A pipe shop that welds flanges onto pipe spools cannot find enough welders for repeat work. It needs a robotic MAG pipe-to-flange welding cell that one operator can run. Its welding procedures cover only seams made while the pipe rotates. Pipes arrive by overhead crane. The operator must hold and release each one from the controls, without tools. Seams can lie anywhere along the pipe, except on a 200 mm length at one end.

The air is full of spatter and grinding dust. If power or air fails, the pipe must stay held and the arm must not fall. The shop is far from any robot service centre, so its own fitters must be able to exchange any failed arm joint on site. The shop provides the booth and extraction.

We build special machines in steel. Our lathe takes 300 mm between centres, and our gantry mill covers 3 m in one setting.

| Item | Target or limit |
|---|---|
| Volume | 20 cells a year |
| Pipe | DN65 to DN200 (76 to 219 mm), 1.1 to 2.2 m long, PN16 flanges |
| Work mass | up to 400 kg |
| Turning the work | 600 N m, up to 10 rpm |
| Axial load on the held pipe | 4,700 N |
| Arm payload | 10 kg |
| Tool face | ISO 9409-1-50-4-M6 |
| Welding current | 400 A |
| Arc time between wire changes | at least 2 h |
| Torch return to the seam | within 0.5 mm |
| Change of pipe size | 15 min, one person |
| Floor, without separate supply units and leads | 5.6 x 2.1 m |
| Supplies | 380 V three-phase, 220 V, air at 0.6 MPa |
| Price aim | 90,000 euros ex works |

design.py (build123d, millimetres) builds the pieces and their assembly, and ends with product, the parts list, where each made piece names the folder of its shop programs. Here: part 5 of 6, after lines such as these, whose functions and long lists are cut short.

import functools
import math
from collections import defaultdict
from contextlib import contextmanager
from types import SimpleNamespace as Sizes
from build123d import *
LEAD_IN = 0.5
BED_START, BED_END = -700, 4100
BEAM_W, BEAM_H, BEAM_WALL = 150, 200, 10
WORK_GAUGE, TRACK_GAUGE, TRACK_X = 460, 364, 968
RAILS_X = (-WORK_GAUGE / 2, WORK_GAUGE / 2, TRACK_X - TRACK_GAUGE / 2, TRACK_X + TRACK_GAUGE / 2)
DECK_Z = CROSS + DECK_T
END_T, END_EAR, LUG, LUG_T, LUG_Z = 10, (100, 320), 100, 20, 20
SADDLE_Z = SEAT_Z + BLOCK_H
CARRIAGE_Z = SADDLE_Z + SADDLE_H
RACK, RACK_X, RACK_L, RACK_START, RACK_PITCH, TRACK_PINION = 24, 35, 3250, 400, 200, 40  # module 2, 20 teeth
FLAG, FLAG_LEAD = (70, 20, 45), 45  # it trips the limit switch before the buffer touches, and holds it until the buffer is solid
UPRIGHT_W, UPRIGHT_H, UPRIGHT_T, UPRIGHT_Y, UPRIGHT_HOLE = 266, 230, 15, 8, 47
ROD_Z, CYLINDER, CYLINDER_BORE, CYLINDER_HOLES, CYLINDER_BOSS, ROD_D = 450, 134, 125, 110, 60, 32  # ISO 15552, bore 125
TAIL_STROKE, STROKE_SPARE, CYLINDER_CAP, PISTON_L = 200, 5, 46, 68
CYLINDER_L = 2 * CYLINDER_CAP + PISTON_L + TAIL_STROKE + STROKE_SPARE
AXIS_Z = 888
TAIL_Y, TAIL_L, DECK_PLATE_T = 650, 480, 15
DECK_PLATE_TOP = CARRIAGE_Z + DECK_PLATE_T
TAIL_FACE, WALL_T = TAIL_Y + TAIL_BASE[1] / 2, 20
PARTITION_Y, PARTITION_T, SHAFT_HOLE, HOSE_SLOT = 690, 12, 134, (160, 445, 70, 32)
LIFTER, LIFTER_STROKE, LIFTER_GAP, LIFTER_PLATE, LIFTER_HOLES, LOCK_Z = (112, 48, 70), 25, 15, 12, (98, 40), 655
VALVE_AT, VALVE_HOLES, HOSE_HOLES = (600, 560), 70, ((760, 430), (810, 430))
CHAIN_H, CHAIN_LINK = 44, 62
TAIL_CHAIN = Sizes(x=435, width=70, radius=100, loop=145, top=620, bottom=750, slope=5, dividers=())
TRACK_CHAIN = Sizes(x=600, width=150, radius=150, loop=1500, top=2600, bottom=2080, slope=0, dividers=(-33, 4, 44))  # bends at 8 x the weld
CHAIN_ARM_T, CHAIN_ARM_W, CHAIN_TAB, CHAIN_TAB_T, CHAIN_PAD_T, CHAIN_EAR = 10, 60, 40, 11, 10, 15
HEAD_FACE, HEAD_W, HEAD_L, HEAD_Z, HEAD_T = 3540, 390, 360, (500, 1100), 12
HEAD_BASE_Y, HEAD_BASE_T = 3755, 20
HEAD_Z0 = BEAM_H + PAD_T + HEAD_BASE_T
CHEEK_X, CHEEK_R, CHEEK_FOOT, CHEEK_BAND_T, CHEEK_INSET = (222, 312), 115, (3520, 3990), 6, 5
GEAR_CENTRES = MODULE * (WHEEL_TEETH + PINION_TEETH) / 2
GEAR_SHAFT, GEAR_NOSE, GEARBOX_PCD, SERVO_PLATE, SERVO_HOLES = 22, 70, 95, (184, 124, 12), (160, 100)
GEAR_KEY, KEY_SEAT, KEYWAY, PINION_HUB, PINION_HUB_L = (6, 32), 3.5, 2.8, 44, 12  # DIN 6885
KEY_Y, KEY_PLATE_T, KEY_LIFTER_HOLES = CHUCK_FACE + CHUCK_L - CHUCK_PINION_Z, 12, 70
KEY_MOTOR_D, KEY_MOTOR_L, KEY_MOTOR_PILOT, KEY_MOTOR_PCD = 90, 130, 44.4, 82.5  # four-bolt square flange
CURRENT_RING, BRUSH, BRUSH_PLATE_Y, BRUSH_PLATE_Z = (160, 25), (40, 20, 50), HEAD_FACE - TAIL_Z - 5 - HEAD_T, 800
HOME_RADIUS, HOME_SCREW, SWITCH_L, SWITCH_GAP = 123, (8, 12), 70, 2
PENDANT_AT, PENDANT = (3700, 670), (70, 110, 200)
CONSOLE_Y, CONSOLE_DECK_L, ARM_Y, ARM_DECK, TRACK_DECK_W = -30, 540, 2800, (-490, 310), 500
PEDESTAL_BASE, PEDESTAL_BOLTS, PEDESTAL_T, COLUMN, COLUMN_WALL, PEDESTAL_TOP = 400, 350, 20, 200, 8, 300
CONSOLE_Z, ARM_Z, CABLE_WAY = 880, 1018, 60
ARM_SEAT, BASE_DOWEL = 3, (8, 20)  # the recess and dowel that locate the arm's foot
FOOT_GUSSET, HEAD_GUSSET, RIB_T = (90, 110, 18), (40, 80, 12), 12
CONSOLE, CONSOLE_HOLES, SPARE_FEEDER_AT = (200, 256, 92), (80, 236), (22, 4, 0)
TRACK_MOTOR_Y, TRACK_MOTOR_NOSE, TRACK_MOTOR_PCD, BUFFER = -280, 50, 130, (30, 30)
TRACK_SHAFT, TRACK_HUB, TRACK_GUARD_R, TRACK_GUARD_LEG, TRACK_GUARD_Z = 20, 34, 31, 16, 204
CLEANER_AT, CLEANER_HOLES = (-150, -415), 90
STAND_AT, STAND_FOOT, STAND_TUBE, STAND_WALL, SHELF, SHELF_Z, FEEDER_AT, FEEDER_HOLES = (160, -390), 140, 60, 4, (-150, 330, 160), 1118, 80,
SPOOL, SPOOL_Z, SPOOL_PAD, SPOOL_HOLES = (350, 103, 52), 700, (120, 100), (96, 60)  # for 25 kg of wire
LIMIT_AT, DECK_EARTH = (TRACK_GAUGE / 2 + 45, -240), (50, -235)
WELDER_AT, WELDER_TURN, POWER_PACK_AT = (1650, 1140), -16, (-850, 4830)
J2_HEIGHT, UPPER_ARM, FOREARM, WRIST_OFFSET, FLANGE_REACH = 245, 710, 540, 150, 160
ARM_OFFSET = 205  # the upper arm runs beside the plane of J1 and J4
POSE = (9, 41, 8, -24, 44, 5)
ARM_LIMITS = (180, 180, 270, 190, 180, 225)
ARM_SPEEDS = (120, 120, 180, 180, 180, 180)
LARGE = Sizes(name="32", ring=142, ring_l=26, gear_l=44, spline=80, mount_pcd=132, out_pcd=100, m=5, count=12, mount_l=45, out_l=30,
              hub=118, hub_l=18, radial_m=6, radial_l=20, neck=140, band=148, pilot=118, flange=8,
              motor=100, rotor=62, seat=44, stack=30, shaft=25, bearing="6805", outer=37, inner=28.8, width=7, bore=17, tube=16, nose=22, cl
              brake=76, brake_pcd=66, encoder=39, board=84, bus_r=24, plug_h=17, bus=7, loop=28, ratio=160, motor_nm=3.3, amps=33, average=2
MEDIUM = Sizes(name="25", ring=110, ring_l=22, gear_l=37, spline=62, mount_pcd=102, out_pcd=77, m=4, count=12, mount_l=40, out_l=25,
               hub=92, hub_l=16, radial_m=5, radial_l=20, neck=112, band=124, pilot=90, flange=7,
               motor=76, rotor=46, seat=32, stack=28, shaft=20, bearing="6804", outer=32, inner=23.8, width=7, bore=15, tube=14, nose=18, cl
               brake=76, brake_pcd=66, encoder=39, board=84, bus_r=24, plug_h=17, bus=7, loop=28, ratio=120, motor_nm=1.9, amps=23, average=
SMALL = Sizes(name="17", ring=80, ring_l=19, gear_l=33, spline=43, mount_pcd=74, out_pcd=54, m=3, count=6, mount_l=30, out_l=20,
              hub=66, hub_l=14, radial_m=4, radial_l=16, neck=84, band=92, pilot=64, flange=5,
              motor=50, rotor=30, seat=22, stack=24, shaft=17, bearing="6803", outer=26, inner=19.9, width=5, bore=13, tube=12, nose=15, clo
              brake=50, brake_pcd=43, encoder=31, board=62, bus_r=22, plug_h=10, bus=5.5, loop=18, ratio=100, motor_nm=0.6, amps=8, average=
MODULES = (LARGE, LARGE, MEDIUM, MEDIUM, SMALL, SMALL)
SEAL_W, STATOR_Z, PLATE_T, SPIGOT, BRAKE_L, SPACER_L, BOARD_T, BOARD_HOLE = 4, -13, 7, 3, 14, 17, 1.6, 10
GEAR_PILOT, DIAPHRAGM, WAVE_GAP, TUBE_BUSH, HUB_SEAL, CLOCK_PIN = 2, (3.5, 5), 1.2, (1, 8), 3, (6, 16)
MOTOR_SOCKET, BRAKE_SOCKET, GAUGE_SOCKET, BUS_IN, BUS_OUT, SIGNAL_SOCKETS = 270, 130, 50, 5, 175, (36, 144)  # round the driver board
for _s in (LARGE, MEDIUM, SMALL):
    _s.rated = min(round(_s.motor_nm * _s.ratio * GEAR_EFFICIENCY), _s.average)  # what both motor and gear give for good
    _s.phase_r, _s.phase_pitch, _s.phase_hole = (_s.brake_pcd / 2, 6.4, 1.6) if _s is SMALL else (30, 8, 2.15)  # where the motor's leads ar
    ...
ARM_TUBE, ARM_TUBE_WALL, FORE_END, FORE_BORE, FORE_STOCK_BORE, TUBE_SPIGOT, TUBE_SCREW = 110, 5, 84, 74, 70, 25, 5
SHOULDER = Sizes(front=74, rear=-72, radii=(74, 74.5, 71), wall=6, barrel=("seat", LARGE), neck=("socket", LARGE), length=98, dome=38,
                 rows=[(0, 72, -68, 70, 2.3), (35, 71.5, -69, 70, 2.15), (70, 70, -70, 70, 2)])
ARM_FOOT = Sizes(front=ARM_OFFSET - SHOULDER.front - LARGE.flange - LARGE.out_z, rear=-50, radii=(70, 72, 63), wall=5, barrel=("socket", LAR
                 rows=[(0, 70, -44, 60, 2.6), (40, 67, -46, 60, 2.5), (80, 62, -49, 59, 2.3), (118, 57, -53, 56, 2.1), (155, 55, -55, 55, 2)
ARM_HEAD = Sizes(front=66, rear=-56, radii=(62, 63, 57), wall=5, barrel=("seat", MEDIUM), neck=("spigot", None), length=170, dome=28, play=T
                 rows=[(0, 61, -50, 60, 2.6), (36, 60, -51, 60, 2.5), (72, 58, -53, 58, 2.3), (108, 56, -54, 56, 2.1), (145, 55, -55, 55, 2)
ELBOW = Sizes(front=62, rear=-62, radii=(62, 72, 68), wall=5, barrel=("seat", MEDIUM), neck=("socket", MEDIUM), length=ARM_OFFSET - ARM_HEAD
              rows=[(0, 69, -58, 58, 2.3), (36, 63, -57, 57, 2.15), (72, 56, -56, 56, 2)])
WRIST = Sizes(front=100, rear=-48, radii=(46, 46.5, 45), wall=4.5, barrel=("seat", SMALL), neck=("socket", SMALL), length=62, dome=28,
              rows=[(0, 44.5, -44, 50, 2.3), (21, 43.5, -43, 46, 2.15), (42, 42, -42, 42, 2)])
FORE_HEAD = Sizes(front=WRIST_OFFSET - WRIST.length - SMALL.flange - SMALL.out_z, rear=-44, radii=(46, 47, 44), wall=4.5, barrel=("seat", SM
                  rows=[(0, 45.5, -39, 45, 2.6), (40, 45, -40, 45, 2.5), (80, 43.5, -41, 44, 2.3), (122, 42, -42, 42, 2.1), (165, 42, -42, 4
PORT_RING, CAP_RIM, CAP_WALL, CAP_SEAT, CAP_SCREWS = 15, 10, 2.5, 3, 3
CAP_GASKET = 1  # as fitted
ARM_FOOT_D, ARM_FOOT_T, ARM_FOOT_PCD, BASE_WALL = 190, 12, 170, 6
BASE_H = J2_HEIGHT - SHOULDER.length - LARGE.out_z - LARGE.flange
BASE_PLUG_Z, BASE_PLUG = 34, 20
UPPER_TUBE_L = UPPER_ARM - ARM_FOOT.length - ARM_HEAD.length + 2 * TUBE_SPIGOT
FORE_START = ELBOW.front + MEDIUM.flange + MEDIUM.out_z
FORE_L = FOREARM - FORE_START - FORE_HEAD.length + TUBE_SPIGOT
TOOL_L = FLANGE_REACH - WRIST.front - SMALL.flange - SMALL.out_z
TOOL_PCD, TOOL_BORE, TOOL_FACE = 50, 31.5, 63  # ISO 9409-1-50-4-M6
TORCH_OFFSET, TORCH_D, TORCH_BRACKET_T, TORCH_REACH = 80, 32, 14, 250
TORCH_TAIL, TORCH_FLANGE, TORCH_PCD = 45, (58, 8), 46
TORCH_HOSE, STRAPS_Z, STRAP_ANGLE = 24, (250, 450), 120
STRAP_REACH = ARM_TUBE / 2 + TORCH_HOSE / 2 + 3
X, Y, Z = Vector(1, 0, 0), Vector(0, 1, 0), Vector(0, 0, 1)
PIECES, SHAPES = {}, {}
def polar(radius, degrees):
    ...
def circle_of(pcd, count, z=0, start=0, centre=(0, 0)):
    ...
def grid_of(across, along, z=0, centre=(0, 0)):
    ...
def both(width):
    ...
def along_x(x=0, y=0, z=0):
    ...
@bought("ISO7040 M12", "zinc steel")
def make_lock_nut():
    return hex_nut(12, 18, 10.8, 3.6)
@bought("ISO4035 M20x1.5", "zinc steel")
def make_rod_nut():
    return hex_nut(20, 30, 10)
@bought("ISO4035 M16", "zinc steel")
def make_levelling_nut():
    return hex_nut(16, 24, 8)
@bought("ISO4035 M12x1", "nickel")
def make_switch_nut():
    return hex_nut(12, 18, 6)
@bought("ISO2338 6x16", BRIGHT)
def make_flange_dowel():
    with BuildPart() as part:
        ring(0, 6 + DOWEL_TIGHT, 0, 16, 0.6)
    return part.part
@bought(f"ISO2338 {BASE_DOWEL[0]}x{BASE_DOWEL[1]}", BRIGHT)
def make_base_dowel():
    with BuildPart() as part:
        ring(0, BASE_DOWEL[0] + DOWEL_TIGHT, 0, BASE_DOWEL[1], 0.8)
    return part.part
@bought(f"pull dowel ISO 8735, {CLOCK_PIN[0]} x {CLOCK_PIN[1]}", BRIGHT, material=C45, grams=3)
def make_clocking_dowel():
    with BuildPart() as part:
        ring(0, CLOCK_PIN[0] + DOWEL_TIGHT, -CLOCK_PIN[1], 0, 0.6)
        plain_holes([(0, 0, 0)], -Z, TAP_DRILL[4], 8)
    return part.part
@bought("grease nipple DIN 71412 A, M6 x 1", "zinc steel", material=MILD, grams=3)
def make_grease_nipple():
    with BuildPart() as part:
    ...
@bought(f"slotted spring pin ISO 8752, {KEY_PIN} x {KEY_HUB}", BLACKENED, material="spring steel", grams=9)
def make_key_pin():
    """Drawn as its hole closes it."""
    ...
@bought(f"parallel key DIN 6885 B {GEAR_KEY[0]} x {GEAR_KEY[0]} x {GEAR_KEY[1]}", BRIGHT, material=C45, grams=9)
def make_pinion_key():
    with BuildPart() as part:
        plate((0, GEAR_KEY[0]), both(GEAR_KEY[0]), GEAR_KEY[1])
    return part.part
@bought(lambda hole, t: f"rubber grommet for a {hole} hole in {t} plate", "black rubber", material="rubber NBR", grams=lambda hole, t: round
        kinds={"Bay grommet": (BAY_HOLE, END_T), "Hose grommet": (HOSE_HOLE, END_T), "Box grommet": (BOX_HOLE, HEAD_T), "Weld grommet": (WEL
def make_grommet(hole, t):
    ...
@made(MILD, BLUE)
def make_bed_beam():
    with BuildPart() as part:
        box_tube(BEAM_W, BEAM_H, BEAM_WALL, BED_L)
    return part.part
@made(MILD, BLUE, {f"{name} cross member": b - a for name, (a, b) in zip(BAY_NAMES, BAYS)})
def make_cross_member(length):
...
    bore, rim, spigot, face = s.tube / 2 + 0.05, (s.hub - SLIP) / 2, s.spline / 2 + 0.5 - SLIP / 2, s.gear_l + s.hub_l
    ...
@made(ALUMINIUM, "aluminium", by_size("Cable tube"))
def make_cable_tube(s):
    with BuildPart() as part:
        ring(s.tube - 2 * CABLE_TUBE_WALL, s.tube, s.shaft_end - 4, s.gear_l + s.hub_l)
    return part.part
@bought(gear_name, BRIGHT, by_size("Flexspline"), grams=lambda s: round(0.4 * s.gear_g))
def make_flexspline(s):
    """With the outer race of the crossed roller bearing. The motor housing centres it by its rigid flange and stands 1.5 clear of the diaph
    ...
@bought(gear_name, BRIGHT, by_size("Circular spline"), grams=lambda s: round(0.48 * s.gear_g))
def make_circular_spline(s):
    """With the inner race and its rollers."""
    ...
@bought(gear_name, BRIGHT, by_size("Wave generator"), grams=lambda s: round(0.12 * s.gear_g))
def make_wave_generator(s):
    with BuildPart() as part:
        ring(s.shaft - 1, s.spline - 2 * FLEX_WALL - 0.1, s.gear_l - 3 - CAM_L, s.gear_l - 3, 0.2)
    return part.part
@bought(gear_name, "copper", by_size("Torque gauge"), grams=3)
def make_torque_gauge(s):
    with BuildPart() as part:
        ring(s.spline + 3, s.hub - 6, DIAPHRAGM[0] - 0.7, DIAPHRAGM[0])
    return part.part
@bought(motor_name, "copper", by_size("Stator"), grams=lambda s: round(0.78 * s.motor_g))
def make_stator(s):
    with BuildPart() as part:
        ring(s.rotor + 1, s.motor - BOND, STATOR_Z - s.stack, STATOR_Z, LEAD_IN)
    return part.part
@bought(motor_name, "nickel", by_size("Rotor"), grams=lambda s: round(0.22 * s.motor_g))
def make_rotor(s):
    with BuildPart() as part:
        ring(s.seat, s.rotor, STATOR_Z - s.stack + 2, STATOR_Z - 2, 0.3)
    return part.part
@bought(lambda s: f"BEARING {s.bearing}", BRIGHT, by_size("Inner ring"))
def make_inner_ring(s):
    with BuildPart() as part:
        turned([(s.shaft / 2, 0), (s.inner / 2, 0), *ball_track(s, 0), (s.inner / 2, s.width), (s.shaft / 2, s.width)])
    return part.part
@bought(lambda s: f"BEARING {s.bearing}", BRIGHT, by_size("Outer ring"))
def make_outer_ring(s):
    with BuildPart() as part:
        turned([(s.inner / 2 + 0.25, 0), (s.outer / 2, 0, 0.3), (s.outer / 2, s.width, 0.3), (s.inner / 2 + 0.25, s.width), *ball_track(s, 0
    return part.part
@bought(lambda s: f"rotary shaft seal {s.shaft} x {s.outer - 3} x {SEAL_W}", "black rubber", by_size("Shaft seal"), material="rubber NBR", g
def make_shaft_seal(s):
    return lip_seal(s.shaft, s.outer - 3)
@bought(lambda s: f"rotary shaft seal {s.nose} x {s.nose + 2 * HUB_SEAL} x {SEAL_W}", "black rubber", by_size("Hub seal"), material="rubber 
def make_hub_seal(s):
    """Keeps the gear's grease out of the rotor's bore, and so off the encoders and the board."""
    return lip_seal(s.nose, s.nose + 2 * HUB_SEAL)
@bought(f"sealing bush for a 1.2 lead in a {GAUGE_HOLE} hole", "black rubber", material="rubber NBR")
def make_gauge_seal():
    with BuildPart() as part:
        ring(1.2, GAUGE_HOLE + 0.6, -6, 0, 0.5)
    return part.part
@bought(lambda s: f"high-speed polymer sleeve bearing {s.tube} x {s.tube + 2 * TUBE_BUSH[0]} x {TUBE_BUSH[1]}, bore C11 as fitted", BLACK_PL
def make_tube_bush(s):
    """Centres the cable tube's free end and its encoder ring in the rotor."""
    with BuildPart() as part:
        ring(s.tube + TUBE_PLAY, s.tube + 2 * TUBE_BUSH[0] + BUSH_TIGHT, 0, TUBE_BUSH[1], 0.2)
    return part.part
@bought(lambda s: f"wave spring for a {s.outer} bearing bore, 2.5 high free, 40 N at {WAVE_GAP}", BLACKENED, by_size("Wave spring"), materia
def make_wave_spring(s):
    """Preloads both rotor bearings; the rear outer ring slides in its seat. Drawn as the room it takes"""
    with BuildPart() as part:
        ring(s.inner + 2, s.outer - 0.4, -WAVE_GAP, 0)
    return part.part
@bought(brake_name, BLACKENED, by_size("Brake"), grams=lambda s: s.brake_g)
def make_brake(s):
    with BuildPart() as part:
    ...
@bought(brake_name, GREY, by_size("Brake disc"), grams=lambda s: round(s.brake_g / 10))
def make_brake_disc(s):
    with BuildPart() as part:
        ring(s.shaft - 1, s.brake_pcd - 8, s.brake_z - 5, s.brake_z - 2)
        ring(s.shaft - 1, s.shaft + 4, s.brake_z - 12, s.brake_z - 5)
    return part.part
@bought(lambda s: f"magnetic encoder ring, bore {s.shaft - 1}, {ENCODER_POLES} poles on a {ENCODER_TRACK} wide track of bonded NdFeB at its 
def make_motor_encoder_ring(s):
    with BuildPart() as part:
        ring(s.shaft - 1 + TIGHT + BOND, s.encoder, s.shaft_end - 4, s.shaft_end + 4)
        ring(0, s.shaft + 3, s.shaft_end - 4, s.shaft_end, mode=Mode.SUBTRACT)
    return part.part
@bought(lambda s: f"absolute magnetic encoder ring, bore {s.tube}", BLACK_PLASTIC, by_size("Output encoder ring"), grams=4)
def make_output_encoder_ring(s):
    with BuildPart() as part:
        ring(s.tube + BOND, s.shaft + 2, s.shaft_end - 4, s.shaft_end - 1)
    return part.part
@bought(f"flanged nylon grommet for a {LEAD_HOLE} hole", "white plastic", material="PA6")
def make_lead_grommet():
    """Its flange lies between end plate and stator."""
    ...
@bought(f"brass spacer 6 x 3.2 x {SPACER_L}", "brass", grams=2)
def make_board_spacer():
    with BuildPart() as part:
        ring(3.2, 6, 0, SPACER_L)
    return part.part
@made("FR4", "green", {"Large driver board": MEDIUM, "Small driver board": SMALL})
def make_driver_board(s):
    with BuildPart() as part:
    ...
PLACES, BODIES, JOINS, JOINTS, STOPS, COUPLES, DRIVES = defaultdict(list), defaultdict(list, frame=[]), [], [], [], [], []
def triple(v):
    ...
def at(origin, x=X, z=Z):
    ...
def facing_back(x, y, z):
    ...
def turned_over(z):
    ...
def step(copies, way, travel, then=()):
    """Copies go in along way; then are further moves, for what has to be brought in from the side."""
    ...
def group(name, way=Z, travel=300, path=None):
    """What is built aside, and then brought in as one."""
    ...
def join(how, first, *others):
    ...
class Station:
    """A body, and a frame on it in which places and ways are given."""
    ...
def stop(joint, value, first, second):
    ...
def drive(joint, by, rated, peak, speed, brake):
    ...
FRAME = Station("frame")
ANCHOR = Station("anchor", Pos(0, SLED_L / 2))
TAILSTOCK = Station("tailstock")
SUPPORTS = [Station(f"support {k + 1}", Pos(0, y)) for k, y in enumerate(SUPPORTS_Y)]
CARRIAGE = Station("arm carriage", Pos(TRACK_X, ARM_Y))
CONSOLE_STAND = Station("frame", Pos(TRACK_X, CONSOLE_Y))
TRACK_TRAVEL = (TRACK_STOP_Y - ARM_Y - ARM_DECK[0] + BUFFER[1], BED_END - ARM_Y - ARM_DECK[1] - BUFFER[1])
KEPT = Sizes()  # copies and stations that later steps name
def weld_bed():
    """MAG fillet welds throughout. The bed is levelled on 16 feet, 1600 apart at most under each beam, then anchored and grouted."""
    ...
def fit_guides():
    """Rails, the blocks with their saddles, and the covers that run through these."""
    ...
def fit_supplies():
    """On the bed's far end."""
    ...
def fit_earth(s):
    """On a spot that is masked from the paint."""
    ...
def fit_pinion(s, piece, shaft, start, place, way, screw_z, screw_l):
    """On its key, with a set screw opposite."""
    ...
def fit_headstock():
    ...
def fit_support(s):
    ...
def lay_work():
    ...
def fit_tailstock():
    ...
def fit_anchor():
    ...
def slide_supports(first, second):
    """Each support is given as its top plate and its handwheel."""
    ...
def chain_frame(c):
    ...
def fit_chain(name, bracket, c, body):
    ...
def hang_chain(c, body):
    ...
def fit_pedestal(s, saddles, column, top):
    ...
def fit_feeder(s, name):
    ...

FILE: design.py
def fit_track():
    CONSOLE_STAND.put("Console carriage", Pos(0, 0, CARRIAGE_Z))  # clamped at the track's end and taken as part of the frame
    fit_pedestal(CONSOLE_STAND, CONSOLE_SADDLES, "Console column", CONSOLE_Z)
    top = CONSOLE_STAND.moved(Pos(0, 0, CONSOLE_Z))
    console = step([top.copy("Console"), top.copy("Console panel", CONSOLE_FACE.location), top.copy("Console screen", CONSOLE_FACE.location), top.copy("Console stop button")], Z, 100)[0]
    top.screws_from_outside(6, 30, grid_of(*CONSOLE_HOLES, -PEDESTAL_T), -Z)
    on_top = Pos(SPARE_FEEDER_AT) * Pos(0, 0, CONSOLE[2])
    join("rests", fit_feeder(top.moved(on_top), "Spare feeder"), console)

    c = CARRIAGE
    with group("arm deck"):
        join("weld", c.put("Arm carriage", Pos(0, 0, CARRIAGE_Z)), c.put("Track guard", Pos(*TRACK_MOTOR_AT, TRACK_GUARD_Z), -Z, 20),
             c.put("Track chain arm", facing_back(TRACK_ARM_X, TRACK_CHAIN.top - ARM_Y + (CHAIN_TAB + CHAIN_ARM_W) / 2, DECK_PLATE_TOP)))
    fit_pedestal(c, ARM_SADDLES, "Arm column", ARM_Z)
    deck = c.moved(Pos(0, 0, DECK_PLATE_TOP))
    hang_chain(TRACK_CHAIN, c.body)
    buffers = [c.put("Buffer", at((0, y, CARRIAGE_Z + DECK_PLATE_T / 2), X, way), way, 20) for y, way in zip(ARM_DECK, (-Y, Y))]
    motor = deck.moved(Pos(*TRACK_MOTOR_AT))
    output = motor.moved(body="track pinion")
    with group("track drive", travel=150):
        case, shaft = step([motor.copy("Track servo"), output.copy("Track gear shaft")], Z, 100)
        pinion = fit_pinion(output, "Track pinion", TRACK_SHAFT, TRACK_PINION_Z, Pos(0, 0, TRACK_PINION_Z), -Z, TRACK_PINION_Z + RACK + PINION_HUB_L / 2, 6)
    motor.screws(6, 20, circle_of(TRACK_MOTOR_PCD, 4, 10, 45))
    c.put("Proximity switch", Pos(*LIMIT_AT, BEAM_H + FLAG[2] + SWITCH_GAP), travel=70)
    deck.put("Switch nut", Pos(*LIMIT_AT), travel=25)
    fit_earth(deck.moved(Pos(*DECK_EARTH) * Rot(0, 0, -90)))
    c.joint("track", "slide", FRAME, (0, 0, SADDLE_Z), Y, TRACK_TRAVEL, after={"J2": -POSE[1], "J3": -POSE[2]})  # the arm stands up to travel
    for end, buffer, other in zip(TRACK_TRAVEL, buffers, (KEPT.track_stop, KEPT.bed_end)):
        stop("track", end, buffer, other)
    output.joint("track pinion", "hinge", c, (0, 0, TRACK_PINION_Z + RACK), Z)
    COUPLES.append({"follows": "track pinion", "drive": "track", "ratio": 360 / math.pi / TRACK_PINION, "between": [pinion, KEPT.rack], "unit": True})
    drive("track", (case, shaft), 1100, 3000, 500, True)

    cleaner = deck.moved(Pos(*CLEANER_AT))
    cleaner.put("Torch cleaner")
    cleaner.screws(8, 20, grid_of(CLEANER_HOLES, CLEANER_HOLES, 10))
    stand = deck.moved(Pos(*STAND_AT))
    holder = KEPT.spool = stand.moved(facing_back(0, -STAND_TUBE / 2 - RIB_T, SPOOL_Z - DECK_PLATE_TOP))
    with group("feeder stand"):
        foot = stand.put("Stand foot")
        join("weld", stand.put("Stand post", Pos(0, 0, RIB_T)), foot, stand.put("Feeder shelf", Pos(0, 0, RIB_T + STAND_L)), holder.put("Spool pad", Pos(0, 0, -RIB_T)))
    stand.screws(8, 25, grid_of(STAND_FOOT - 30, STAND_FOOT - 30, RIB_T))
    spool = holder.moved(body="spool")
    braked = step([spool.copy("Wire spool"), holder.copy("Spool hub")], -Y, 100)
    holder.screws(8, 25, grid_of(*SPOOL_HOLES, -RIB_T), -Z)
    spool.joint("spool", "hinge", holder, (0, 0, SPOOL_BACK + SPOOL[1] / 2), Z, holds_by=braked)
    feeder = KEPT.feeder = stand.moved(Pos(FEEDER_AT, 0, 2 * RIB_T + STAND_L))
    fit_feeder(feeder, "Feeder")
    feeder.screws(6, 16, grid_of(*FEEDER_HOLES, 5))


def fit_module(k, fixed, hub, axis, band):
    """Joint k: fixed stands on the gear's face in the housing, hub at the same place on the next link."""
    s, name = MODULES[k], f"J{k + 1}"
    rotor, sized = fixed.moved(body=f"{name} rotor"), lambda piece: f"{piece} {s.name}"
    out, back = fixed.way(Z), fixed.way(-Z)
    with group(f"{name} module", out, 130):
        housing = fixed.put(sized("Motor housing"))
        seal = fixed.put(sized("Shaft seal"), way=-Z, travel=60)
        join("press", housing, seal, fixed.put("Gauge seal", Pos(gauge_spot(s, GEAR_PILOT)[0]), travel=10))
        stator = fixed.put(sized("Stator"), way=-Z, travel=50)
        with group(f"{name} rotor", back, 110):
            shaft = rotor.put(sized("Rotor shaft"))
            seat = Pos(0, 0, -SEAL_W - s.width)  # the front bearing is pressed on at the bench, by its inner ring, and slides into the housing with the shaft
            front = step([rotor.copy(sized("Inner ring"), seat), fixed.copy(sized("Outer ring"), seat)], out, 70)
            magnets = rotor.put(sized("Rotor"), way=-Z, travel=70)
            join("glue", shaft, magnets)
            join("press", shaft, rotor.put(sized("Tube bush"), Pos(0, 0, s.shaft_end), -Z, 12))
        join("glue", housing, stator, front[1])
        with group(f"{name} end plate", back, 50):
            join("press", fixed.put(sized("End plate")), fixed.put("Gauge seal", Pos(gauge_spot(s, s.rear - 0.5)[0]), travel=12))
            seat = Pos(0, 0, s.rear + SPIGOT - s.width)
            fixed.put(sized("Wave spring"), seat, travel=20)
            rear = step([rotor.copy(sized("Inner ring"), seat), fixed.copy(sized("Outer ring"), seat)], out, 20)
            fixed.put("Lead grommet", Pos(lead_spot(s, s.rear + SPIGOT)[0]), travel=15)
        fixed.screws(3, 12, circle_of(s.end_pcd, 4, s.brake_z, 15), -Z)
        disc = step([rotor.copy(sized("Brake disc")), fixed.copy(sized("Brake"))], back, 30)[0]
        encoder = rotor.put(sized("Motor encoder ring"), way=-Z, travel=15)
        cam, _, _, spline = step([rotor.copy(sized("Wave generator")), fixed.copy(sized("Flexspline")), fixed.copy(sized("Torque gauge")), hub.copy(sized("Circular spline"))], out, 60)
        join("press", shaft, front[0], rear[0], disc, cam)  # each is pressed at its hub, against the shaft's other end, before the rest of its unit goes over it
        join("glue", shaft, encoder)
        with group(f"{name} output", out, 150):
            output, tube = hub.put(sized("Output hub")), hub.put(sized("Cable tube"), way=-Z, travel=30)
            join("press", output, hub.put(sized("Hub seal"), Pos(0, 0, s.gear_l - 2 + SEAL_W), -Z, 140))
        hub.screws(s.radial_m, s.out_l, hub_spots(s, s.gear_l + s.hub_l), kind="Sunk screw")
        join("glue", tube, output, hub.put(sized("Output encoder ring"), way=-Z, travel=15))
        fixed.put_all("Board spacer", [Pos(p) for p in brake_spots(s, s.board_z)], -Z, 20)
        fixed.put("Small driver board" if s is SMALL else "Large driver board", turned_over(s.board_z), -Z, 20)
        fixed.screws(3, 40, brake_spots(s, s.board_z - BOARD_T), -Z)
    fixed.screws(s.m, s.mount_l, mount_spots(s, s.ring_l))
    join("snap", fixed.put(sized(band), Pos(0, 0, -s.flange), travel=80), housing)
    way = Z if out.dot(axis) > 0 else -Z
    hub.joint(name, "hinge", fixed, (0, 0, s.ring_l / 2), way, (-ARM_LIMITS[k] - POSE[k], ARM_LIMITS[k] - POSE[k]))
    rotor.joint(rotor.body, "hinge", fixed, (0, 0, STATOR_Z), way)
    COUPLES.append({"follows": rotor.body, "drive": name, "ratio": s.ratio + 1, "between": [cam, spline], "unit": True})
    drive(name, (stator, magnets), s.rated, s.peak, ARM_SPEEDS[k], True)
    KEPT.modules.append((s, fixed, hub))

def fit_arm():
    q, KEPT.modules = POSE, []
    base = KEPT.arm_base
    one = base.moved(Pos(0, 0, J2_HEIGHT) * Rot(0, 0, 180 + q[0]), "shoulder")
    two = KEPT.upper_arm = one.moved(Rot(0, q[1], 0), "upper arm")
    three = KEPT.elbow_axes = two.moved(Pos(0, 0, UPPER_ARM) * Rot(0, q[2], 0), "elbow")
    four = KEPT.forearm = three.moved(Rot(q[3], 0, 0), "forearm")
    five = four.moved(Pos(FOREARM, 0, 0) * Rot(0, q[4], 0) * Pos(0, -WRIST_OFFSET, 0), "wrist")
    six = five.moved(Rot(q[5], 0, 0), "tool")
    shoulder, foot = one.moved(at((0, 0, 0), -Z, -Y)), two.moved(at((0, -ARM_OFFSET, 0), Z, Y))
    head, elbow = two.moved(at((0, -ARM_OFFSET, UPPER_ARM), -Z, Y)), three.moved(at((0, 0, 0), -Y, X))
    forearm, fore_head = four.moved(at((FORE_START, 0, 0), Z, X)), four.moved(at((FOREARM, 0, 0), -X, -Y))
    wrist, flange = five.moved(at((0, 0, 0), Y, X)), six.moved(at((FLANGE_REACH - TOOL_L, 0, 0), Z, X))
    KEPT.links = Sizes(shoulder=shoulder, foot=foot, head=head, elbow=elbow, forearm=forearm, fore_head=fore_head, wrist=wrist)
    seat = lambda link, h: link.moved(Pos(0, 0, h.front + h.barrel[1].flange))
    in_neck = lambda link, h: link.moved(at((h.length + h.neck[1].out_z, 0, 0), Y, -X))

    def clocked(link, copy, spot):
        mouth, inward = spot
        join("press", copy, link.put("Clocking dowel", Plane(mouth + inward * LEAD_IN, z_dir=-inward).location, -inward, 20))
        return copy

    def on_hub(link, piece, h):
        clocked(link, link.put(piece, way=-X, travel=60), neck_dowel(h))
        link.radial_screws(h.neck[1].radial_m, h.neck[1].radial_l, neck_screws(h, port_sizes(h).outside + 0.6))

    base.put("Arm base")
    base.put("Base plug", along_x(LARGE.band / 2, 0, BASE_PLUG_Z).location, X, 20)
    fit_module(0, base.moved(Pos(0, 0, BASE_H + LARGE.flange)), in_neck(shoulder, SHOULDER), Z, "Joint band")
    on_hub(shoulder, "Shoulder", SHOULDER)
    fit_module(1, seat(shoulder, SHOULDER), foot.moved(at((0, 0, ARM_FOOT.front + LARGE.out_z), Y, -Z)), one.way(Y), "Joint band")
    lower = clocked(foot, foot.put("Arm foot", way=-Z, travel=60), barrel_dowel(ARM_FOOT))
    foot.radial_screws(LARGE.radial_m, LARGE.radial_l, barrel_screws(ARM_FOOT))
    tube = foot.moved(along_x(ARM_FOOT.length - TUBE_SPIGOT).location)
    clipped = tube.put("Upper arm tube", travel=60)
    join("clamp", clipped, *two.put_all("Hose clip", [Pos(0, -ARM_OFFSET, z) * Rot(0, 0, STRAP_ANGLE) for z in STRAPS_Z], travel=350))
    tube.radial_screws(TUBE_SCREW, 12, tube_screws(ARM_TUBE, TUBE_SPIGOT / 2))
    join("glue", clipped, lower, head.put("Arm head", way=-X, travel=60))
    tube.radial_screws(TUBE_SCREW, 12, tube_screws(ARM_TUBE, UPPER_TUBE_L - TUBE_SPIGOT / 2))
    fit_module(2, seat(head, ARM_HEAD), in_neck(elbow, ELBOW), two.way(Y), "Joint band")
    on_hub(elbow, "Elbow", ELBOW)
    fit_module(3, seat(elbow, ELBOW), forearm.moved(Pos(0, 0, -MEDIUM.out_z)), three.way(X), "Green band")
    clocked(forearm, forearm.put("Forearm", travel=60), socket_dowel(MEDIUM, MEDIUM.neck))
    forearm.radial_screws(MEDIUM.radial_m, MEDIUM.radial_l, socket_screws(MEDIUM, MEDIUM.neck))
    fore_head.put("Forearm head", way=-X, travel=60)
    forearm.radial_screws(TUBE_SCREW, 12, tube_screws(FORE_END, FORE_L - TUBE_SPIGOT / 2))
    fit_module(4, seat(fore_head, FORE_HEAD), in_neck(wrist, WRIST), four.way(Y), "Joint band")
    on_hub(wrist, "Wrist", WRIST)
    fit_module(5, seat(wrist, WRIST), flange.moved(Pos(0, 0, -SMALL.out_z)), five.way(X), "Green band")
    KEPT.flange = clocked(flange, flange.put("Tool flange", travel=40), socket_dowel(SMALL, SMALL.neck))
    flange.radial_screws(SMALL.radial_m, SMALL.radial_l, socket_screws(SMALL, SMALL.neck))
    join("press", KEPT.flange, flange.put("Flange dowel", Pos(TOOL_PCD / 2, 0, SMALL.socket + 1), travel=20))
    for link, h, cap in ((shoulder, SHOULDER, "Shoulder cap"), (foot, ARM_FOOT, "Arm foot cap"), (head, ARM_HEAD, "Arm head cap"), (elbow, ELBOW, "Elbow cap"),
                         (fore_head, FORE_HEAD, "Forearm cap"), (wrist, WRIST, "Wrist cap")):
        rear = link.moved(turned_over(h.rear))
        rear.put(cap.replace("cap", "gasket"), travel=40)
        rear = rear.moved(Pos(0, 0, CAP_GASKET))
        rear.put(cap, travel=40)
        rear.screws(3, 8, cap_spots(h, CAP_SEAT))

    bracket = KEPT.tool = flange.moved(Pos(0, 0, TOOL_L))
    torch = KEPT.torch = bracket.moved(Pos(TORCH_OFFSET, 0))
    with group("torch", bracket.way(Z), 20):
        bracket.put("Torch bracket")
        step([torch.copy("Torch body"), torch.copy("Torch neck")], torch.way(Z), 70)
        torch.screws(5, 20, torch_spots(TORCH_BRACKET_T + TORCH_FLANGE[1]))
    bracket.screws(6, 20, circle_of(TOOL_PCD, 4, TORCH_BRACKET_T, 45))


def stand_units():
    welder = KEPT.welder = FRAME.moved(Pos(*WELDER_AT) * Rot(0, 0, WELDER_TURN))
    pallet = welder.put("Pallet")
    parts = step([welder.copy(name) for name in ("Welder trolley", "Welder case", "Welder frame", "Welder sight tank")], Z, 200)
    join("rests", parts[0], pallet)
    pack = KEPT.pack = FRAME.moved(Pos(*POWER_PACK_AT))
    KEPT.beside = [pallet, *parts, *step([pack.copy(name) for name in ("Power pack tank", "Power pack motor", "Power pack box")], Z, 200)]


def lay_out():
    weld_bed()
    fit_guides()
    fit_supplies()
    fit_chain("Track chain", "Track chain bracket", TRACK_CHAIN, CARRIAGE.body)
    fit_chain("Tailstock chain", "Chain bracket", TAIL_CHAIN, TAILSTOCK.body)
    fit_headstock()
    supports = [fit_support(s) for s in SUPPORTS]
    lay_work()
    fit_tailstock()
    hang_chain(TAIL_CHAIN, TAILSTOCK.body)
    fit_anchor()
    slide_supports(*supports)
    fit_track()
    KEPT.arm_base = CARRIAGE.moved(Pos(0, 0, ARM_Z - ARM_SEAT))
    join("press", "Pedestal top-2", KEPT.arm_base.put("Base dowel", Pos(0, ARM_FOOT_PCD / 2, -BASE_DOWEL[1] / 2), travel=20))
    with group("arm", travel=400):
        fit_arm()
    KEPT.arm_base.screws_from_outside(8, 30, circle_of(ARM_FOOT_PCD, 4, ARM_FOOT_T, 45))
    stand_units()

def copies_of(piece):
    return [place * SHAPES[piece]() for place in PLACES[piece]]


def entry(piece):
    threads = SHAPES[piece]().features["threads"]
    return {**PIECES[piece], **({"threads": threads} if threads else {})}


# ================================================================ cables and hoses
LEAD, AIR_TUBE, THIN_LEAD, EARTH = "black rubber", "#1c8fd6 plastic", "grey plastic", "green and yellow plastic"


def cable(d, finish, *legs, bend=None):
    """Each leg is a station and corners on it; every corner is rounded."""
    corners = [(s.body, s.point(p)) for s, *points in legs for p in points]
    ways = [b[1] - a[1] for a, b in zip(corners, corners[1:])]
    through = [(*corners[0], ways[0])]
    for (body, p), before, after in zip(corners[1:], ways, ways[1:]):
        reach = min((bend or 5 * d) * math.tan(math.radians(min(before.get_angle(after), 120)) / 2) + 1, 0.49 * before.length, 0.49 * after.length)
        through += [(body, p - before.normalized() * reach, before), (body, p + after.normalized() * reach, after)]
    through.append((*corners[-1], ways[-1]))
    return {"d": d, "finish": finish, "through": [[body, triple(p), triple(way.normalized())] for body, p, way in through]}


def board_spot(s, degrees, radius, height):
    """A point over a driver board's outer side (under it, if height is negative), in its module."""
    return Vector(*polar(radius, -degrees), s.board_z - height)


def module_leads(s, fixed):
    """The three motor leads leave the brake as one, and fan out to the holes in which they are soldered."""
    motor, gauge = lead_spot(s, STATOR_Z - s.stack)[0], gauge_spot(s, DIAPHRAGM[0] - 0.7)[0]
    under = lambda degrees, height: board_spot(s, degrees, s.brake_pcd / 2, -height)
    phase = lambda k: [*(under(MOTOR_SOCKET, height) + X * k for height in (SPACER_L + 4, SPACER_L - 3)),
                       *(board_spot(s, MOTOR_SOCKET, s.phase_r, -height) + X * (k * s.phase_pitch) for height in (4, 0))]
    return [cable(4, THIN_LEAD, (fixed, motor, under(MOTOR_SOCKET, SPACER_L))), *(cable(1.8, THIN_LEAD, (fixed, *phase(k))) for k in (-1, 0, 1)),
            cable(2, THIN_LEAD, (fixed, under(BRAKE_SOCKET, SPACER_L), under(BRAKE_SOCKET, 5))),
            cable(1.2, THIN_LEAD, (fixed, gauge, Vector(gauge.X, gauge.Y, s.brake_z - BRAKE_L - 4), under(GAUGE_SOCKET, 12), under(GAUGE_SOCKET, 4)), bend=4)]


def arm_bus():
    """48 V, earth, CAN and 12 V backup, from board to board through the hollow joints: PTFE cores, 2 x 1.5 mm2 a pole as far as J4, 2 x 0.75 in the wrist.
    Each lead is threaded with its crimped contacts, which then click into their keyed housings."""
    links = KEPT.links
    plug = lambda s, degrees, over=0: board_spot(s, degrees, s.bus_r, s.plug_h + over)
    inside = BASE_H - BASE_PLUG_Z + LARGE.flange
    wall = LARGE.band / 2
    runs = [[(KEPT.modules[0][1], (wall - 9, 0, -inside), (wall - 30, 0, -inside), (wall - 20, 0, plug(LARGE, 0, LARGE.loop + 2).Z))]]
    ways = [[(links.shoulder, (62, 0, 0), (46, 0, -52))],
            [(links.foot, (0, 0, 0), (60, 0, 0)), (links.head, (120, 0, 0), (50, 0, -42))],
            [(links.elbow, (64, 0, 0), (48, 0, -50))],
            [(links.forearm, (0, 0, FORE_L)), (links.fore_head, (100, 0, 0), (30, 22, -20), (16, 16, -54))],
            []]
    for (s, fixed, hub), way in zip(KEPT.modules, ways):
        over = plug(s, BUS_OUT, s.loop)
        runs.append([(fixed, plug(s, BUS_OUT), over, (0, 0, over.Z), (0, 0, s.board_z)), (hub, (0, 0, s.gear_l + s.hub_l + 2)), *way])
    signal = lambda s, degrees, height: board_spot(s, degrees, s.brake_pcd / 2 + 1, height)
    tails = [cable(2.5, THIN_LEAD, (fixed, plug(s, power, 6), signal(s, socket, s.plug_h + 6), signal(s, socket, 5)), bend=8)  # CAN and 12 V have a socket of their own
             for s, fixed, _ in KEPT.modules if s is not SMALL for power, socket in zip((BUS_IN, BUS_OUT), SIGNAL_SOCKETS)]
    return [*(cable(s.bus, LEAD, *run, (fixed, plug(s, BUS_IN, s.loop + 2), plug(s, BUS_IN)), bend=3 * s.bus) for run, (s, fixed, _) in zip(runs, KEPT.modules)), *tails]


def gland(side, out_by, z):
    """On the junction box's left (-1) or right (+1) gland plate."""
    return Vector(JUNCTION_X + side * (JUNCTION[0] / 2 + GLAND_T), BED_END + END_T + out_by, z)


def from_box(bay, across, up):
    """From the junction box through the bed's end into a bay."""
    x, z = BAY_WAYS[bay][0] + across, BAY_WAYS[bay][1] + up
    if bay == 1:
        return [(x, BED_END + END_T + JUNCTION_BACK / 2, z), (x, BED_END - 60, z)]
    start = gland(bay - 1, 58 + across * (bay - 1), z)
    return [start, (x, start.Y, z), (x, BED_END - 60, z)]


def in_chain(c, body, across):
    """A lane from a drag chain's fixed end to its moving end."""
    s, (low, _, top), side = Station(body, chain_frame(c)), chain_line(c, 0), Z * across
    turn = [Vector(0, CHAIN_H / 2 + c.radius) + Vector(*polar(c.radius / math.cos(math.radians(22.5)), a)) for a in (247.5, 202.5, 157.5, 112.5 + c.slope / 2)]
    return [(FRAME.moved(chain_frame(c)), low @ 0 + X * 40 + side, low @ 0 + side), (s, *(p + side for p in turn), top @ 1 + X * CHAIN_TAB + side)]


def from_air_unit(side, out_by, up):
    """A port on the regulator's side (+1) or on top of the valve (0)."""
    port = Vector(AIR_AT[0], BED_END + END_T + out_by, AIR_AT[1]) + ((45, 0, up) if side else (up - 28, 0, 25))
    return [port, port + (X * 40 if side else Z * 42)]


def from_welder(lane, d, y, z, x_end):
    """From the welder's front, along the floor and round the bed's far end."""
    x, far, fan = RAILS_X[3] + BEAM_W / 2 + 60 + 22 * lane, BED_END + 400 + 22 * lane, 12 * (6 - lane)
    return [(KEPT.welder, (-15, y, z), (-110 - fan, y, z), (-130 - fan, y + 60, 140), (-150 - 1.5 * fan, 520, d / 2)), (FRAME, (x, 2300, d / 2), (x, far, d / 2), (x_end, far, d / 2))]


def into_bay(way, across, up):
    """From the floor up through the bed's end."""
    x, z = way[0] + across, way[1] + up
    return [(x, BED_END + 200, z), (x, BED_END - 60, z)]


def track_cables():
    c, deck, feeder = TRACK_CHAIN, CARRIAGE.moved(Pos(0, 0, DECK_PLATE_TOP)), KEPT.feeder
    motor, plug = Vector(*TRACK_MOTOR_AT), KEPT.arm_base.point((LARGE.band / 2 + 34, 0, BASE_PLUG_Z)) - deck.frame.position
    to_feeder = lambda x, z: [feeder.point(p) - deck.frame.position for p in ((x, 140, -350), (x, 140, z), (x, 24, z))]
    cleaner = lambda y: [(CLEANER_AT[0] + 170, CLEANER_AT[1] + y, 440), (CLEANER_AT[0] + 65, CLEANER_AT[1] + y, 440)]
    servo = lambda z: [motor + (150, 0, z), motor + (62, 0, z)]
    box = lambda degrees: [(FRAME, *from_box(1, *polar(22, degrees)))]
    welder = lambda lane, d, y, z, *way: [*from_welder(lane, d, y, z, WELD_WAY[0] + way[0]), (FRAME, *into_bay(WELD_WAY, *way))]
    mouth = into_bay(WELD_WAY, -6, -11)[1]
    air = [(FRAME, *from_air_unit(1, 25, -5), (JUNCTION_X - 220, BED_END + 35, 6), (mouth[0], BED_END + 35, 6), (mouth[0], BED_END + 60, mouth[2]), mouth)]
    lanes = [(18, LEAD, 57, welder(1, 18, 80, 300, 9, 0), to_feeder(10, 50)),  # weld current, 95 mm2, by itself
             (6, LEAD, 38, welder(0, 6, 170, 571, 3, 15), to_feeder(70, 80)),  # shielding gas
             (8, LEAD, 29, welder(2, 8, 161, 555, -7, 9), to_feeder(38, 40)), (8, LEAD, 19, welder(3, 8, 179, 555, -10, 0), to_feeder(54, 40)),  # coolant, out and back
             (6, AIR_TUBE, 10, air, cleaner(-20)),
             (12, LEAD, -5, box(0), [(215, -170, plug.Z - 260), (215, 0, plug.Z), plug]),  # the arm, 4 mm2
             (9, "#e8741c plastic", -18, box(40), servo(170)),
             (5, EARTH, -27, box(-35), [Vector(*DECK_EARTH) + p for p in ((0, -130, 110), (0, -75, 4.5), (0, -30, 4.5))]),
             (5, "#2e8b46 plastic", -38, box(70), servo(220)), (6, LEAD, -46, box(-60), to_feeder(-15, 80)), (5, LEAD, -54, box(95), cleaner(20)),  # screened signals, farthest from the weld cable
             (4, LEAD, -62, box(-85), [(80, -290, 130), (*LIMIT_AT, 130), (*LIMIT_AT, BEAM_H + FLAG[2] + SWITCH_GAP + SWITCH_L - DECK_PLATE_TOP)])]
    out, level, rise = [], chain_top(c) - CHAIN_H / 2 - DECK_PLATE_TOP, c.top - ARM_Y + 160
    for d, finish, across, source, rest in lanes:
        x, high = c.x + across, 330 - across
        out.append(cable(d, finish, *source, (FRAME, (x, BED_END - 500, DECK_Z + d / 2), (x, c.bottom + 400, DECK_Z + d / 2), (x, c.bottom + 150, DECK_Z + CHAIN_H / 2)), *in_chain(c, CARRIAGE.body, across),
                         (deck, (x - TRACK_X, rise, level), (x - TRACK_X, rise, high), (-180, -170, high), (20, -170, high), *rest), bend=c.radius))
    floor = DECK_Z + 4
    console = cable(8, LEAD, (FRAME, *from_box(2, 0, -22), (TRACK_X, BED_END - 500, floor), (TRACK_X, CONSOLE_Y, floor), (TRACK_X, CONSOLE_Y, CONSOLE_Z)))
    rim, middle = SPOOL[0] / 2 - 15, SPOOL_BACK + SPOOL[1] / 2
    wire = cable(6, THIN_LEAD, (KEPT.spool, (-rim - 3, 0, middle), (-rim - 3, 200, middle)), (feeder, (-300, -110, 62), (-300, 0, 62), (-110, 0, 62)), bend=100)  # the wire's conduit
    return [*out, console, wire]


def tailstock_cables():
    c, t, valves = TAIL_CHAIN, TAILSTOCK, KEPT.valves
    out, top, lifter = [], chain_top(c) - CHAIN_H / 2, PARTITION_Y - LIFTER[1]
    sources = (from_box(1, -22, 0), [*from_air_unit(1, 45, 8), (AIR_WAY[0], BED_END + 55, AIR_WAY[1]), (AIR_WAY[0], BED_END - 60, AIR_WAY[1])])
    for (y, z), source, finish, across, slot, port in zip(HOSE_HOLES, sources, (LEAD, AIR_TUBE), (12, -12), (12, -12), ((0, -30, 8), (25, -30, 8))):
        floor = DECK_Z + CHAIN_H / 2
        under = valves.point(port)
        out.append(cable(10, finish, (FRAME, *source, (c.x + across, BED_END - 500, DECK_Z + 5), (c.x + across, c.bottom + 400, DECK_Z + 5), (c.x + across, c.bottom + 150, floor)),
                         *in_chain(c, t.body, across),
                         (t, (c.x + across, y, top + 12), (300, y, z), (HOSE_SLOT[0] + slot, y, z), (HOSE_SLOT[0] + slot, PARTITION_Y - 10, HOSE_SLOT[1]), (under.X, under.Y, HOSE_SLOT[1] - 15), under), bend=40))
    port = lambda x, y, out_by=0: valves.point((x, y, 62 + out_by))
    hank = lambda k: [Vector(p) + (0, 8 * k, 0) for p in ((87, 624, 505), (132, 630, 505), (132, 630, 720), (87, 636, 720))]  # a turn of spare tube
    out.append(cable(6, AIR_TUBE, (t, (-22, lifter, LOCK_Z + 50), (-22, lifter - 35, LOCK_Z + 45), (60, 590, 600), *hank(0), port(-14, -13, 55), port(-14, -13)), bend=90))
    out.append(cable(6, AIR_TUBE, (t, (8, lifter, LOCK_Z + 20), (8, lifter - 40, LOCK_Z + 10), (60, 610, 570), *hank(1), *hank(2), port(-14, 13, 42), port(-14, 13)), bend=90))
    face, side = UPRIGHT_Y + UPRIGHT_T, CYLINDER / 2
    for y, level, port_y in ((face + CYLINDER_CAP / 2, -20, 13), (face + CYLINDER_L - CYLINDER_CAP / 2, 0, -13)):
        out.append(cable(8, AIR_TUBE, (t, port(14, port_y), port(14, port_y, 60 - level), (100 + level, 560, 470 + level), (150, 450, 400 + level)),
                         (Station("anchor"), (side + 18, y + 60, ROD_Z - 40 + level), (side + 18, y + 20, ROD_Z - 13 + level)), bend=60))
    for x in (side + 6, side + 26):  # pilot air, from each port's tube to the other port's check valve
        out.append(cable(4, AIR_TUBE, (Station("anchor"), (x, face + CYLINDER_CAP / 2 + 9, ROD_Z - 14), (x, face + CYLINDER_L - CYLINDER_CAP / 2 - 9, ROD_Z - 6))))
    hub = valves.point((-VALVE_HOLES / 2 - 8, 15, 8))
    out.append(cable(3, LEAD, (t, (LIFTER[0] / 2, PARTITION_Y - 20, LOCK_Z + 30), (hub.X, PARTITION_Y - 20, LOCK_Z), (hub.X, PARTITION_Y - 20, hub.Z), hub), bend=30))
    hub = valves.point((VALVE_HOLES / 2 + 8, -15, 8))
    out.append(cable(3, LEAD, (t, hub, hub - Y * 50, (170, 470, 420)), (Station("anchor"), (side + 25, face + 300, ROD_Z - 31), (side - 3, face + 260, ROD_Z - 31)), bend=40))
    for x, end in ((x, end) for x in both(28) for end in (1, -1)):
        coil = valves.point((x, 58 * end, 72))
        out.append(cable(4, LEAD, (t, coil, coil - X * 25, coil + Vector(-25, 0, 45 * end), Vector(hub.X, coil.Y, coil.Z + 45 * end), valves.point((x, 30 * end, 8))), bend=14))
    return out


def headstock_cables():
    way, base_way = Vector(BOX_WAY[0], HEAD_FACE + WALL_T + BOX_WAY[1]), Vector(0, HEAD_BASE_Y + 140)
    motor_z = AXIS_Z - GEAR_CENTRES

    def up_inside(across, along, source=functools.partial(from_box, 0)):
        """From the work bay through the base and the spindle box's floor."""
        shift = Vector(across, along)
        return [*source(across, along), base_way + shift + Z * (DECK_Z + 44), base_way + shift + Z * (HEAD_Z0 + 50), way + shift + Z * (HEAD_Z[0] - 70), way + shift + Z * (HEAD_Z[0] + 60)]

    out = [cable(d, finish, (FRAME, *up_inside(22, along), (160, HEAD_FACE + WALL_T + back, motor_z - 65), (160, HEAD_FACE + WALL_T + back, motor_z), (95, HEAD_FACE + WALL_T + back, motor_z)), bend=30)
           for d, finish, along, back in zip((10, 6), ("#e8741c plastic", "#2e8b46 plastic"), (-6, 6), (SERVO_PLATE[2] + z for z in SERVO_PLUGS))]
    brush_y = BRUSH_PLATE_Y + HEAD_T + BRUSH_Z + BRUSH[1] / 2 + 4
    for side, along, lane in ((1, -8, 5), (-1, 8, 6)):  # weld return, 2 x 50 mm2
        x = side * (CURRENT_RING[0] / 2 + 45)
        out.append(cable(13, LEAD, *from_welder(lane, 13, 170 + along, 300, 4), (FRAME, *up_inside(4, along, functools.partial(into_bay, BAY_WAYS[0])), (way.X + 4, way.Y + 20 + along, AXIS_Z - 70), (x, way.Y + along, AXIS_Z), (x, brush_y, AXIS_Z)), bend=45))
    switch = HEAD_FACE - HOME_SWITCH_Z
    out.append(cable(4, LEAD, (FRAME, *up_inside(-14, 0), (way.X - 14, way.Y, AXIS_Z + 165), (0, BRUSH_PLATE_Y - 40, AXIS_Z + 165), (0, switch + 50, AXIS_Z + HOME_RADIUS), (0, switch, AXIS_Z + HOME_RADIUS))))
    valve = lambda port, across, up: [*from_air_unit(0, 20 + port / 2, port), (across, BED_END + END_T + 20 + port / 2, BAY_WAYS[0][1] + up), into_bay(BAY_WAYS[0], across, up)[1]]
    for d, finish, across, z, source in ((6, AIR_TUBE, -22, 15, valve(7, -22, -16)), (6, AIR_TUBE, -14, 35, valve(-7, -14, -24)), (3, LEAD, -26, 55, from_box(0, -26, -6))):
        x, level = -LIFTER[0] / 2, KEY_LIFTER_Z + z
        out.append(cable(d, finish, (FRAME, *source, (across * 3, BED_END - 400, DECK_Z + 4), (x - 30 - z / 2, HEAD_FACE - 90, DECK_Z + 4), (x - 30 - z / 2, HEAD_FACE - 90, level - 60),
                                     (x - 30 - z / 2, HEAD_FACE - 24, level), (x, HEAD_FACE - 24, level))))
    y, coil = BED_END + END_T + 85, AIR_AT[0] - 28
    out.append(cable(4, LEAD, (FRAME, gland(-1, 85, DECK_Z + 26), (coil, y, DECK_Z + 26), (coil, y, AIR_AT[1]), (coil, y - 25, AIR_AT[1])), bend=12))
    dump, start = Vector(AIR_AT[0] + DUMP_COIL[0], BED_END + END_T + DUMP_COIL[2], AIR_AT[1] + DUMP_COIL[1]), gland(-1, DUMP_COIL[2], DECK_Z + 30)
    out.append(cable(4, LEAD, (FRAME, start, (dump.X, dump.Y, start.Z), dump), bend=12))
    return out


def floor_cables():
    """Pendant lead, hydraulic hoses and the control leads of power pack and welder, which lie on the floor."""
    pendant = Vector(-CHEEK_X[1] - PENDANT[0] / 2, PENDANT_AT[0], PENDANT_AT[1] - PENDANT[2] / 2)
    socket = lambda x: [(JUNCTION_X + x, BED_END + 330, 12), (JUNCTION_X + x, BED_END + 250, SOCKETS_Z), (JUNCTION_X + x, BED_END + END_T + JUNCTION[2] + 30, SOCKETS_Z)]
    out = [cable(12, LEAD, (FRAME, pendant, pendant - Z * 250, (-420, 3760, 6), (-560, 3700, 6), (-860, 3300, 6), (-720, 3130, 6), (-470, 3260, 6), (-400, 3520, 6), (-560, 3560, 19), (-640, 3380, 19),
                            (-480, 3340, 32), (-350, 3700, 19), (-400, 4400, 6), (200, 4480, 6), *socket(-80)), bend=300)]
    for k in (0, 1):
        out.append(cable(13, LEAD, (KEPT.pack, (40 * k - 15, -200, TANK[2] + 65), (40 * k - 15, -450, TANK[2] + 65), (130 + 40 * k, -600, 7)),
                         (FRAME, (-480 + 20 * k, 3950, 7), (-500 + 20 * k, 3400 - 30 * k, 46), (-340, KEY_Y - 30 * k, 400)),
                         (KEPT.key_lift, (-140, -14 * k, -90 - 25 * k), (-KEY_MOTOR_D / 2, 0, -90 - 25 * k)), bend=200))
    out.append(cable(10, LEAD, (KEPT.pack, (186, -90, TANK[2] + 40), (260, -90, TANK[2] + 40), (330, -150, 5)), (FRAME, (-300, BED_END + 450, 5), (JUNCTION_X - 27, BED_END + 450, 5), *socket(-27)), bend=90))
    out.append(cable(10, LEAD, *from_welder(4, 10, 80, 560, JUNCTION_X + 80), (FRAME, *socket(80)), bend=90))
    return out


def earth_lead():
    x, y, z = EARTH_STUD[0], BED_END + END_T, DECK_Z + 60
    return cable(6, EARTH, (FRAME, gland(-1, 40, z), (x, y + 40, z), (x, y + 4.5, z - 40), (x, y + 4.5, EARTH_STUD[1] + 30)), bend=20)


def torch_hose():
    """One sleeve, clipped to the upper arm, holds the 12 mm water-cooled power cable (which is the coolant's return), a coolant hose of 7, gas hose and wire liner of 6, and the shock sensor's lead.
    Its slack serves the welding poses. J6's range is the arm's own; with this torch on, the controller keeps J6 from -45 to 135, where the sleeve stays off the wrist"""
    strap = Vector(0, -ARM_OFFSET) + Vector(*polar(STRAP_REACH, STRAP_ANGLE))
    return cable(TORCH_HOSE, LEAD, (KEPT.feeder, (22, 0, 143), (22, 0, 380), (-110, 110, 370)), (CARRIAGE, (20, -110, ARM_Z + 350)),
                 (KEPT.upper_arm, (-45, -60, 100), strap + Z * (STRAPS_Z[0] - 50), strap + Z * (STRAPS_Z[1] + 40), (-110, -165, UPPER_ARM - 50), (-80, -165, UPPER_ARM + 95)),
                 (KEPT.elbow_axes, (60, -160, 105)), (KEPT.forearm, (300, -185, 55)), (KEPT.torch, (-60, 20, -300), (0, 0, -210), (0, 0, -TORCH_TAIL)), bend=160)


def cables():
    return [torch_hose(), *arm_bus(), *(lead for s, fixed, _ in KEPT.modules for lead in module_leads(s, fixed)),
            *track_cables(), *tailstock_cables(), *headstock_cables(), *floor_cables(), earth_lead()]


if __name__ == "__main__":
    lay_out()
    assembly = Compound(children=[
        *copies_of("Bed beam"),  # Bed beam
        *copies_of("Foot lug"),  # Foot lug
        *copies_of("Work cross member"),  # Work cross member
        *copies_of("Work deck"),  # Work deck
        *copies_of("Middle cross member"),  # Middle cross member
        *copies_of("Middle deck"),  # Middle deck
        *copies_of("Track cross member"),  # Track cross member
        *copies_of("Track deck"),  # Track deck
        *copies_of("Bed end"),  # Bed end
        *copies_of("Work rail seat"),  # Work rail seat
        *copies_of("Rack seat"),  # Rack seat
        *copies_of("Track rail seat"),  # Track rail seat
        *copies_of("Track stop"),  # Track stop
        *copies_of("Headstock pad"),  # Headstock pad
        *copies_of("Ratchet bar"),  # Ratchet bar
        *copies_of("Limit flag"),  # Limit flag
        *copies_of("Chain pad"),  # Chain pad
        *copies_of("Levelling pad"),  # Levelling pad
        *copies_of("Levelling nut"),  # Levelling nut
        *copies_of("Screw M16x50"),  # Screw M16x50
        *copies_of("Work rail"),  # Work rail
        *copies_of("Screw M8x25"),  # Screw M8x25
        *copies_of("Track rail"),  # Track rail
        *copies_of("Rack"),  # Rack
        *copies_of("Screw M6x25"),  # Screw M6x25
        *copies_of("Long guide block"),  # Long guide block
        *copies_of("Short guide block"),  # Short guide block
        *copies_of("Rail clamp"),  # Rail clamp
        *copies_of("Clamp lever"),  # Clamp lever
        *copies_of("Clamp knob"),  # Clamp knob
        *copies_of("Long saddle"),  # Long saddle
        *copies_of("Screw M8x20"),  # Screw M8x20
        *copies_of("Short saddle"),  # Short saddle
        *copies_of("Cover glide"),  # Cover glide
        *copies_of("Cover post"),  # Cover post
        *copies_of("Work rail cover"),  # Work rail cover
        *copies_of("Screw M8x85"),  # Screw M8x85
        *copies_of("Track rail cover"),  # Track rail cover
        *copies_of("Middle rail cover"),  # Middle rail cover
        *copies_of("Bay grommet"),  # Bay grommet
        *copies_of("Hose grommet"),  # Hose grommet
        *copies_of("Weld grommet"),  # Weld grommet
        *copies_of("Air unit"),  # Air unit
        *copies_of("Screw M6x12"),  # Screw M6x12
        *copies_of("Junction box"),  # Junction box
        *copies_of("Screw M6x16"),  # Screw M6x16
        *copies_of("Earth lug"),  # Earth lug
        *copies_of("Screw M8x12"),  # Screw M8x12
        *copies_of("Track chain"),  # Track chain
        *copies_of("Track chain bracket"),  # Track chain bracket
        *copies_of("Tailstock chain"),  # Tailstock chain
        *copies_of("Chain bracket"),  # Chain bracket
        *copies_of("Headstock base"),  # Headstock base
        *copies_of("Cheek inner plate"),  # Cheek inner plate
        *copies_of("Cheek band"),  # Cheek band
        *copies_of("Cheek outer plate"),  # Cheek outer plate
        *copies_of("Cheek tie"),  # Cheek tie
        *copies_of("Screw M12x35"),  # Screw M12x35
        *copies_of("Spindle box front"),  # Spindle box front
        *copies_of("Spindle box side"),  # Spindle box side
        *copies_of("Gear guard"),  # Gear guard
        *copies_of("Guard foot"),  # Guard foot
        *copies_of("Key guide"),  # Key guide
        *copies_of("Brush plate"),  # Brush plate
        *copies_of("Spindle box floor"),  # Spindle box floor
        *copies_of("Spindle box top"),  # Spindle box top
        *copies_of("Box grommet"),  # Box grommet
        *copies_of("Trunnion shim"),  # Trunnion shim
        *copies_of("Trunnion"),  # Trunnion
        *copies_of("Screw M10x30"),  # Screw M10x30
        *copies_of("Cartridge"),  # Cartridge
        *copies_of("Bearing cup"),  # Bearing cup
        *copies_of("Spindle"),  # Spindle
        *copies_of("Spindle seal"),  # Spindle seal
        *copies_of("Bearing cone"),  # Bearing cone
        *copies_of("Seal ring"),  # Seal ring
        *copies_of("Spindle nut"),  # Spindle nut
        *copies_of("Grease nipple"),  # Grease nipple
        *copies_of("Screw M10x35"),  # Screw M10x35
        *copies_of("Spindle servo"),  # Spindle servo
        *copies_of("Spindle gear shaft"),  # Spindle gear shaft
        *copies_of("Servo plate"),  # Servo plate
        *copies_of("Sunk screw M8x25"),  # Sunk screw M8x25
        *copies_of("Pinion key"),  # Pinion key
        *copies_of("Spindle pinion"),  # Spindle pinion
        *copies_of("Set screw M6x10"),  # Set screw M6x10
        *copies_of("Proximity switch"),  # Proximity switch
        *copies_of("Switch nut"),  # Switch nut
        *copies_of("Spindle wheel"),  # Spindle wheel
        *copies_of("Screw M12x55"),  # Screw M12x55
        *copies_of("Current ring"),  # Current ring
        *copies_of("Screw M10x40"),  # Screw M10x40
        *copies_of("Brush holder"),  # Brush holder
        *copies_of("Brush"),  # Brush
        *copies_of("Spindle box back"),  # Spindle box back
        *copies_of("Screw M5x10"),  # Screw M5x10
        *copies_of("Lifter body"),  # Lifter body
        *copies_of("Lifter rods"),  # Lifter rods
        *copies_of("Lifter plate"),  # Lifter plate
        *copies_of("Screw M6x60"),  # Screw M6x60
        *copies_of("Lower post bush"),  # Lower post bush
        *copies_of("Key post"),  # Key post
        *copies_of("Key plate"),  # Key plate
        *copies_of("Key motor"),  # Key motor
        *copies_of("Key motor shaft"),  # Key motor shaft
        *copies_of("Screw M10x25"),  # Screw M10x25
        *copies_of("Chuck key"),  # Chuck key
        *copies_of("Key pin"),  # Key pin
        *copies_of("Chuck plate"),  # Chuck plate
        *copies_of("Sunk screw M12x50"),  # Sunk screw M12x50
        *copies_of("Chuck"),  # Chuck
        *copies_of("Chuck scroll"),  # Chuck scroll
        *copies_of("Chuck jaw"),  # Chuck jaw
        *copies_of("Chuck pinion"),  # Chuck pinion
        *copies_of("Screw M16x110"),  # Screw M16x110
        *copies_of("Pendant"),  # Pendant
        *copies_of("Stop button"),  # Stop button
        *copies_of("Screw M5x12"),  # Screw M5x12
        *copies_of("Support plate"),  # Support plate
        *copies_of("Support rib"),  # Support rib
        *copies_of("Support top"),  # Support top
        *copies_of("Upper post bush"),  # Upper post bush
        *copies_of("Screw M6x20"),  # Screw M6x20
        *copies_of("Jack body"),  # Jack body
        *copies_of("Jack screw"),  # Jack screw
        *copies_of("Jack worm"),  # Jack worm
        *copies_of("Handwheel"),  # Handwheel
        *copies_of("Set screw M5x8"),  # Set screw M5x8
        *copies_of("Support post"),  # Support post
        *copies_of("Vee base"),  # Vee base
        *copies_of("Vee side"),  # Vee side
        *copies_of("Roller"),  # Roller
        *copies_of("Roller outer ring"),  # Roller outer ring
        *copies_of("Roller inner ring"),  # Roller inner ring
        *copies_of("Roller spacer"),  # Roller spacer
        *copies_of("Screw M12x90"),  # Screw M12x90
        *copies_of("Lock nut"),  # Lock nut
        *copies_of("Pipe"),  # Pipe
        *copies_of("Pipe flange"),  # Pipe flange
        *copies_of("Tailstock carriage"),  # Tailstock carriage
        *copies_of("Sunk screw M6x25"),  # Sunk screw M6x25
        *copies_of("Tailstock base"),  # Tailstock base
        *copies_of("Tailstock front"),  # Tailstock front
        *copies_of("Tailstock partition"),  # Tailstock partition
        *copies_of("Tailstock near side"),  # Tailstock near side
        *copies_of("Tailstock far side"),  # Tailstock far side
        *copies_of("Tailstock rim"),  # Tailstock rim
        *copies_of("Chain arm"),  # Chain arm
        *copies_of("Quill flange"),  # Quill flange
        *copies_of("Quill"),  # Quill
        *copies_of("Faceplate"),  # Faceplate
        *copies_of("Screw M12x40"),  # Screw M12x40
        *copies_of("Cone insulator"),  # Cone insulator
        *copies_of("Centring cone"),  # Centring cone
        *copies_of("Insulating sleeve"),  # Insulating sleeve
        *copies_of("Screw M10x55"),  # Screw M10x55
        *copies_of("Lock disc"),  # Lock disc
        *copies_of("Lock pin"),  # Lock pin
        *copies_of("Sunk screw M5x35"),  # Sunk screw M5x35
        *copies_of("Rod button"),  # Rod button
        *copies_of("Rod coupling"),  # Rod coupling
        *copies_of("Valve manifold"),  # Valve manifold
        *copies_of("Valve coil"),  # Valve coil
        *copies_of("Screw M5x25"),  # Screw M5x25
        *copies_of("Anchor plate"),  # Anchor plate
        *copies_of("Anchor upright"),  # Anchor upright
        *copies_of("Anchor gusset"),  # Anchor gusset
        *copies_of("Pawl lug"),  # Pawl lug
        *copies_of("Cylinder barrel"),  # Cylinder barrel
        *copies_of("Cylinder rod"),  # Cylinder rod
        *copies_of("Screw M12x30"),  # Screw M12x30
        *copies_of("Rod nut"),  # Rod nut
        *copies_of("Pawl"),  # Pawl
        *copies_of("Screw M12x60"),  # Screw M12x60
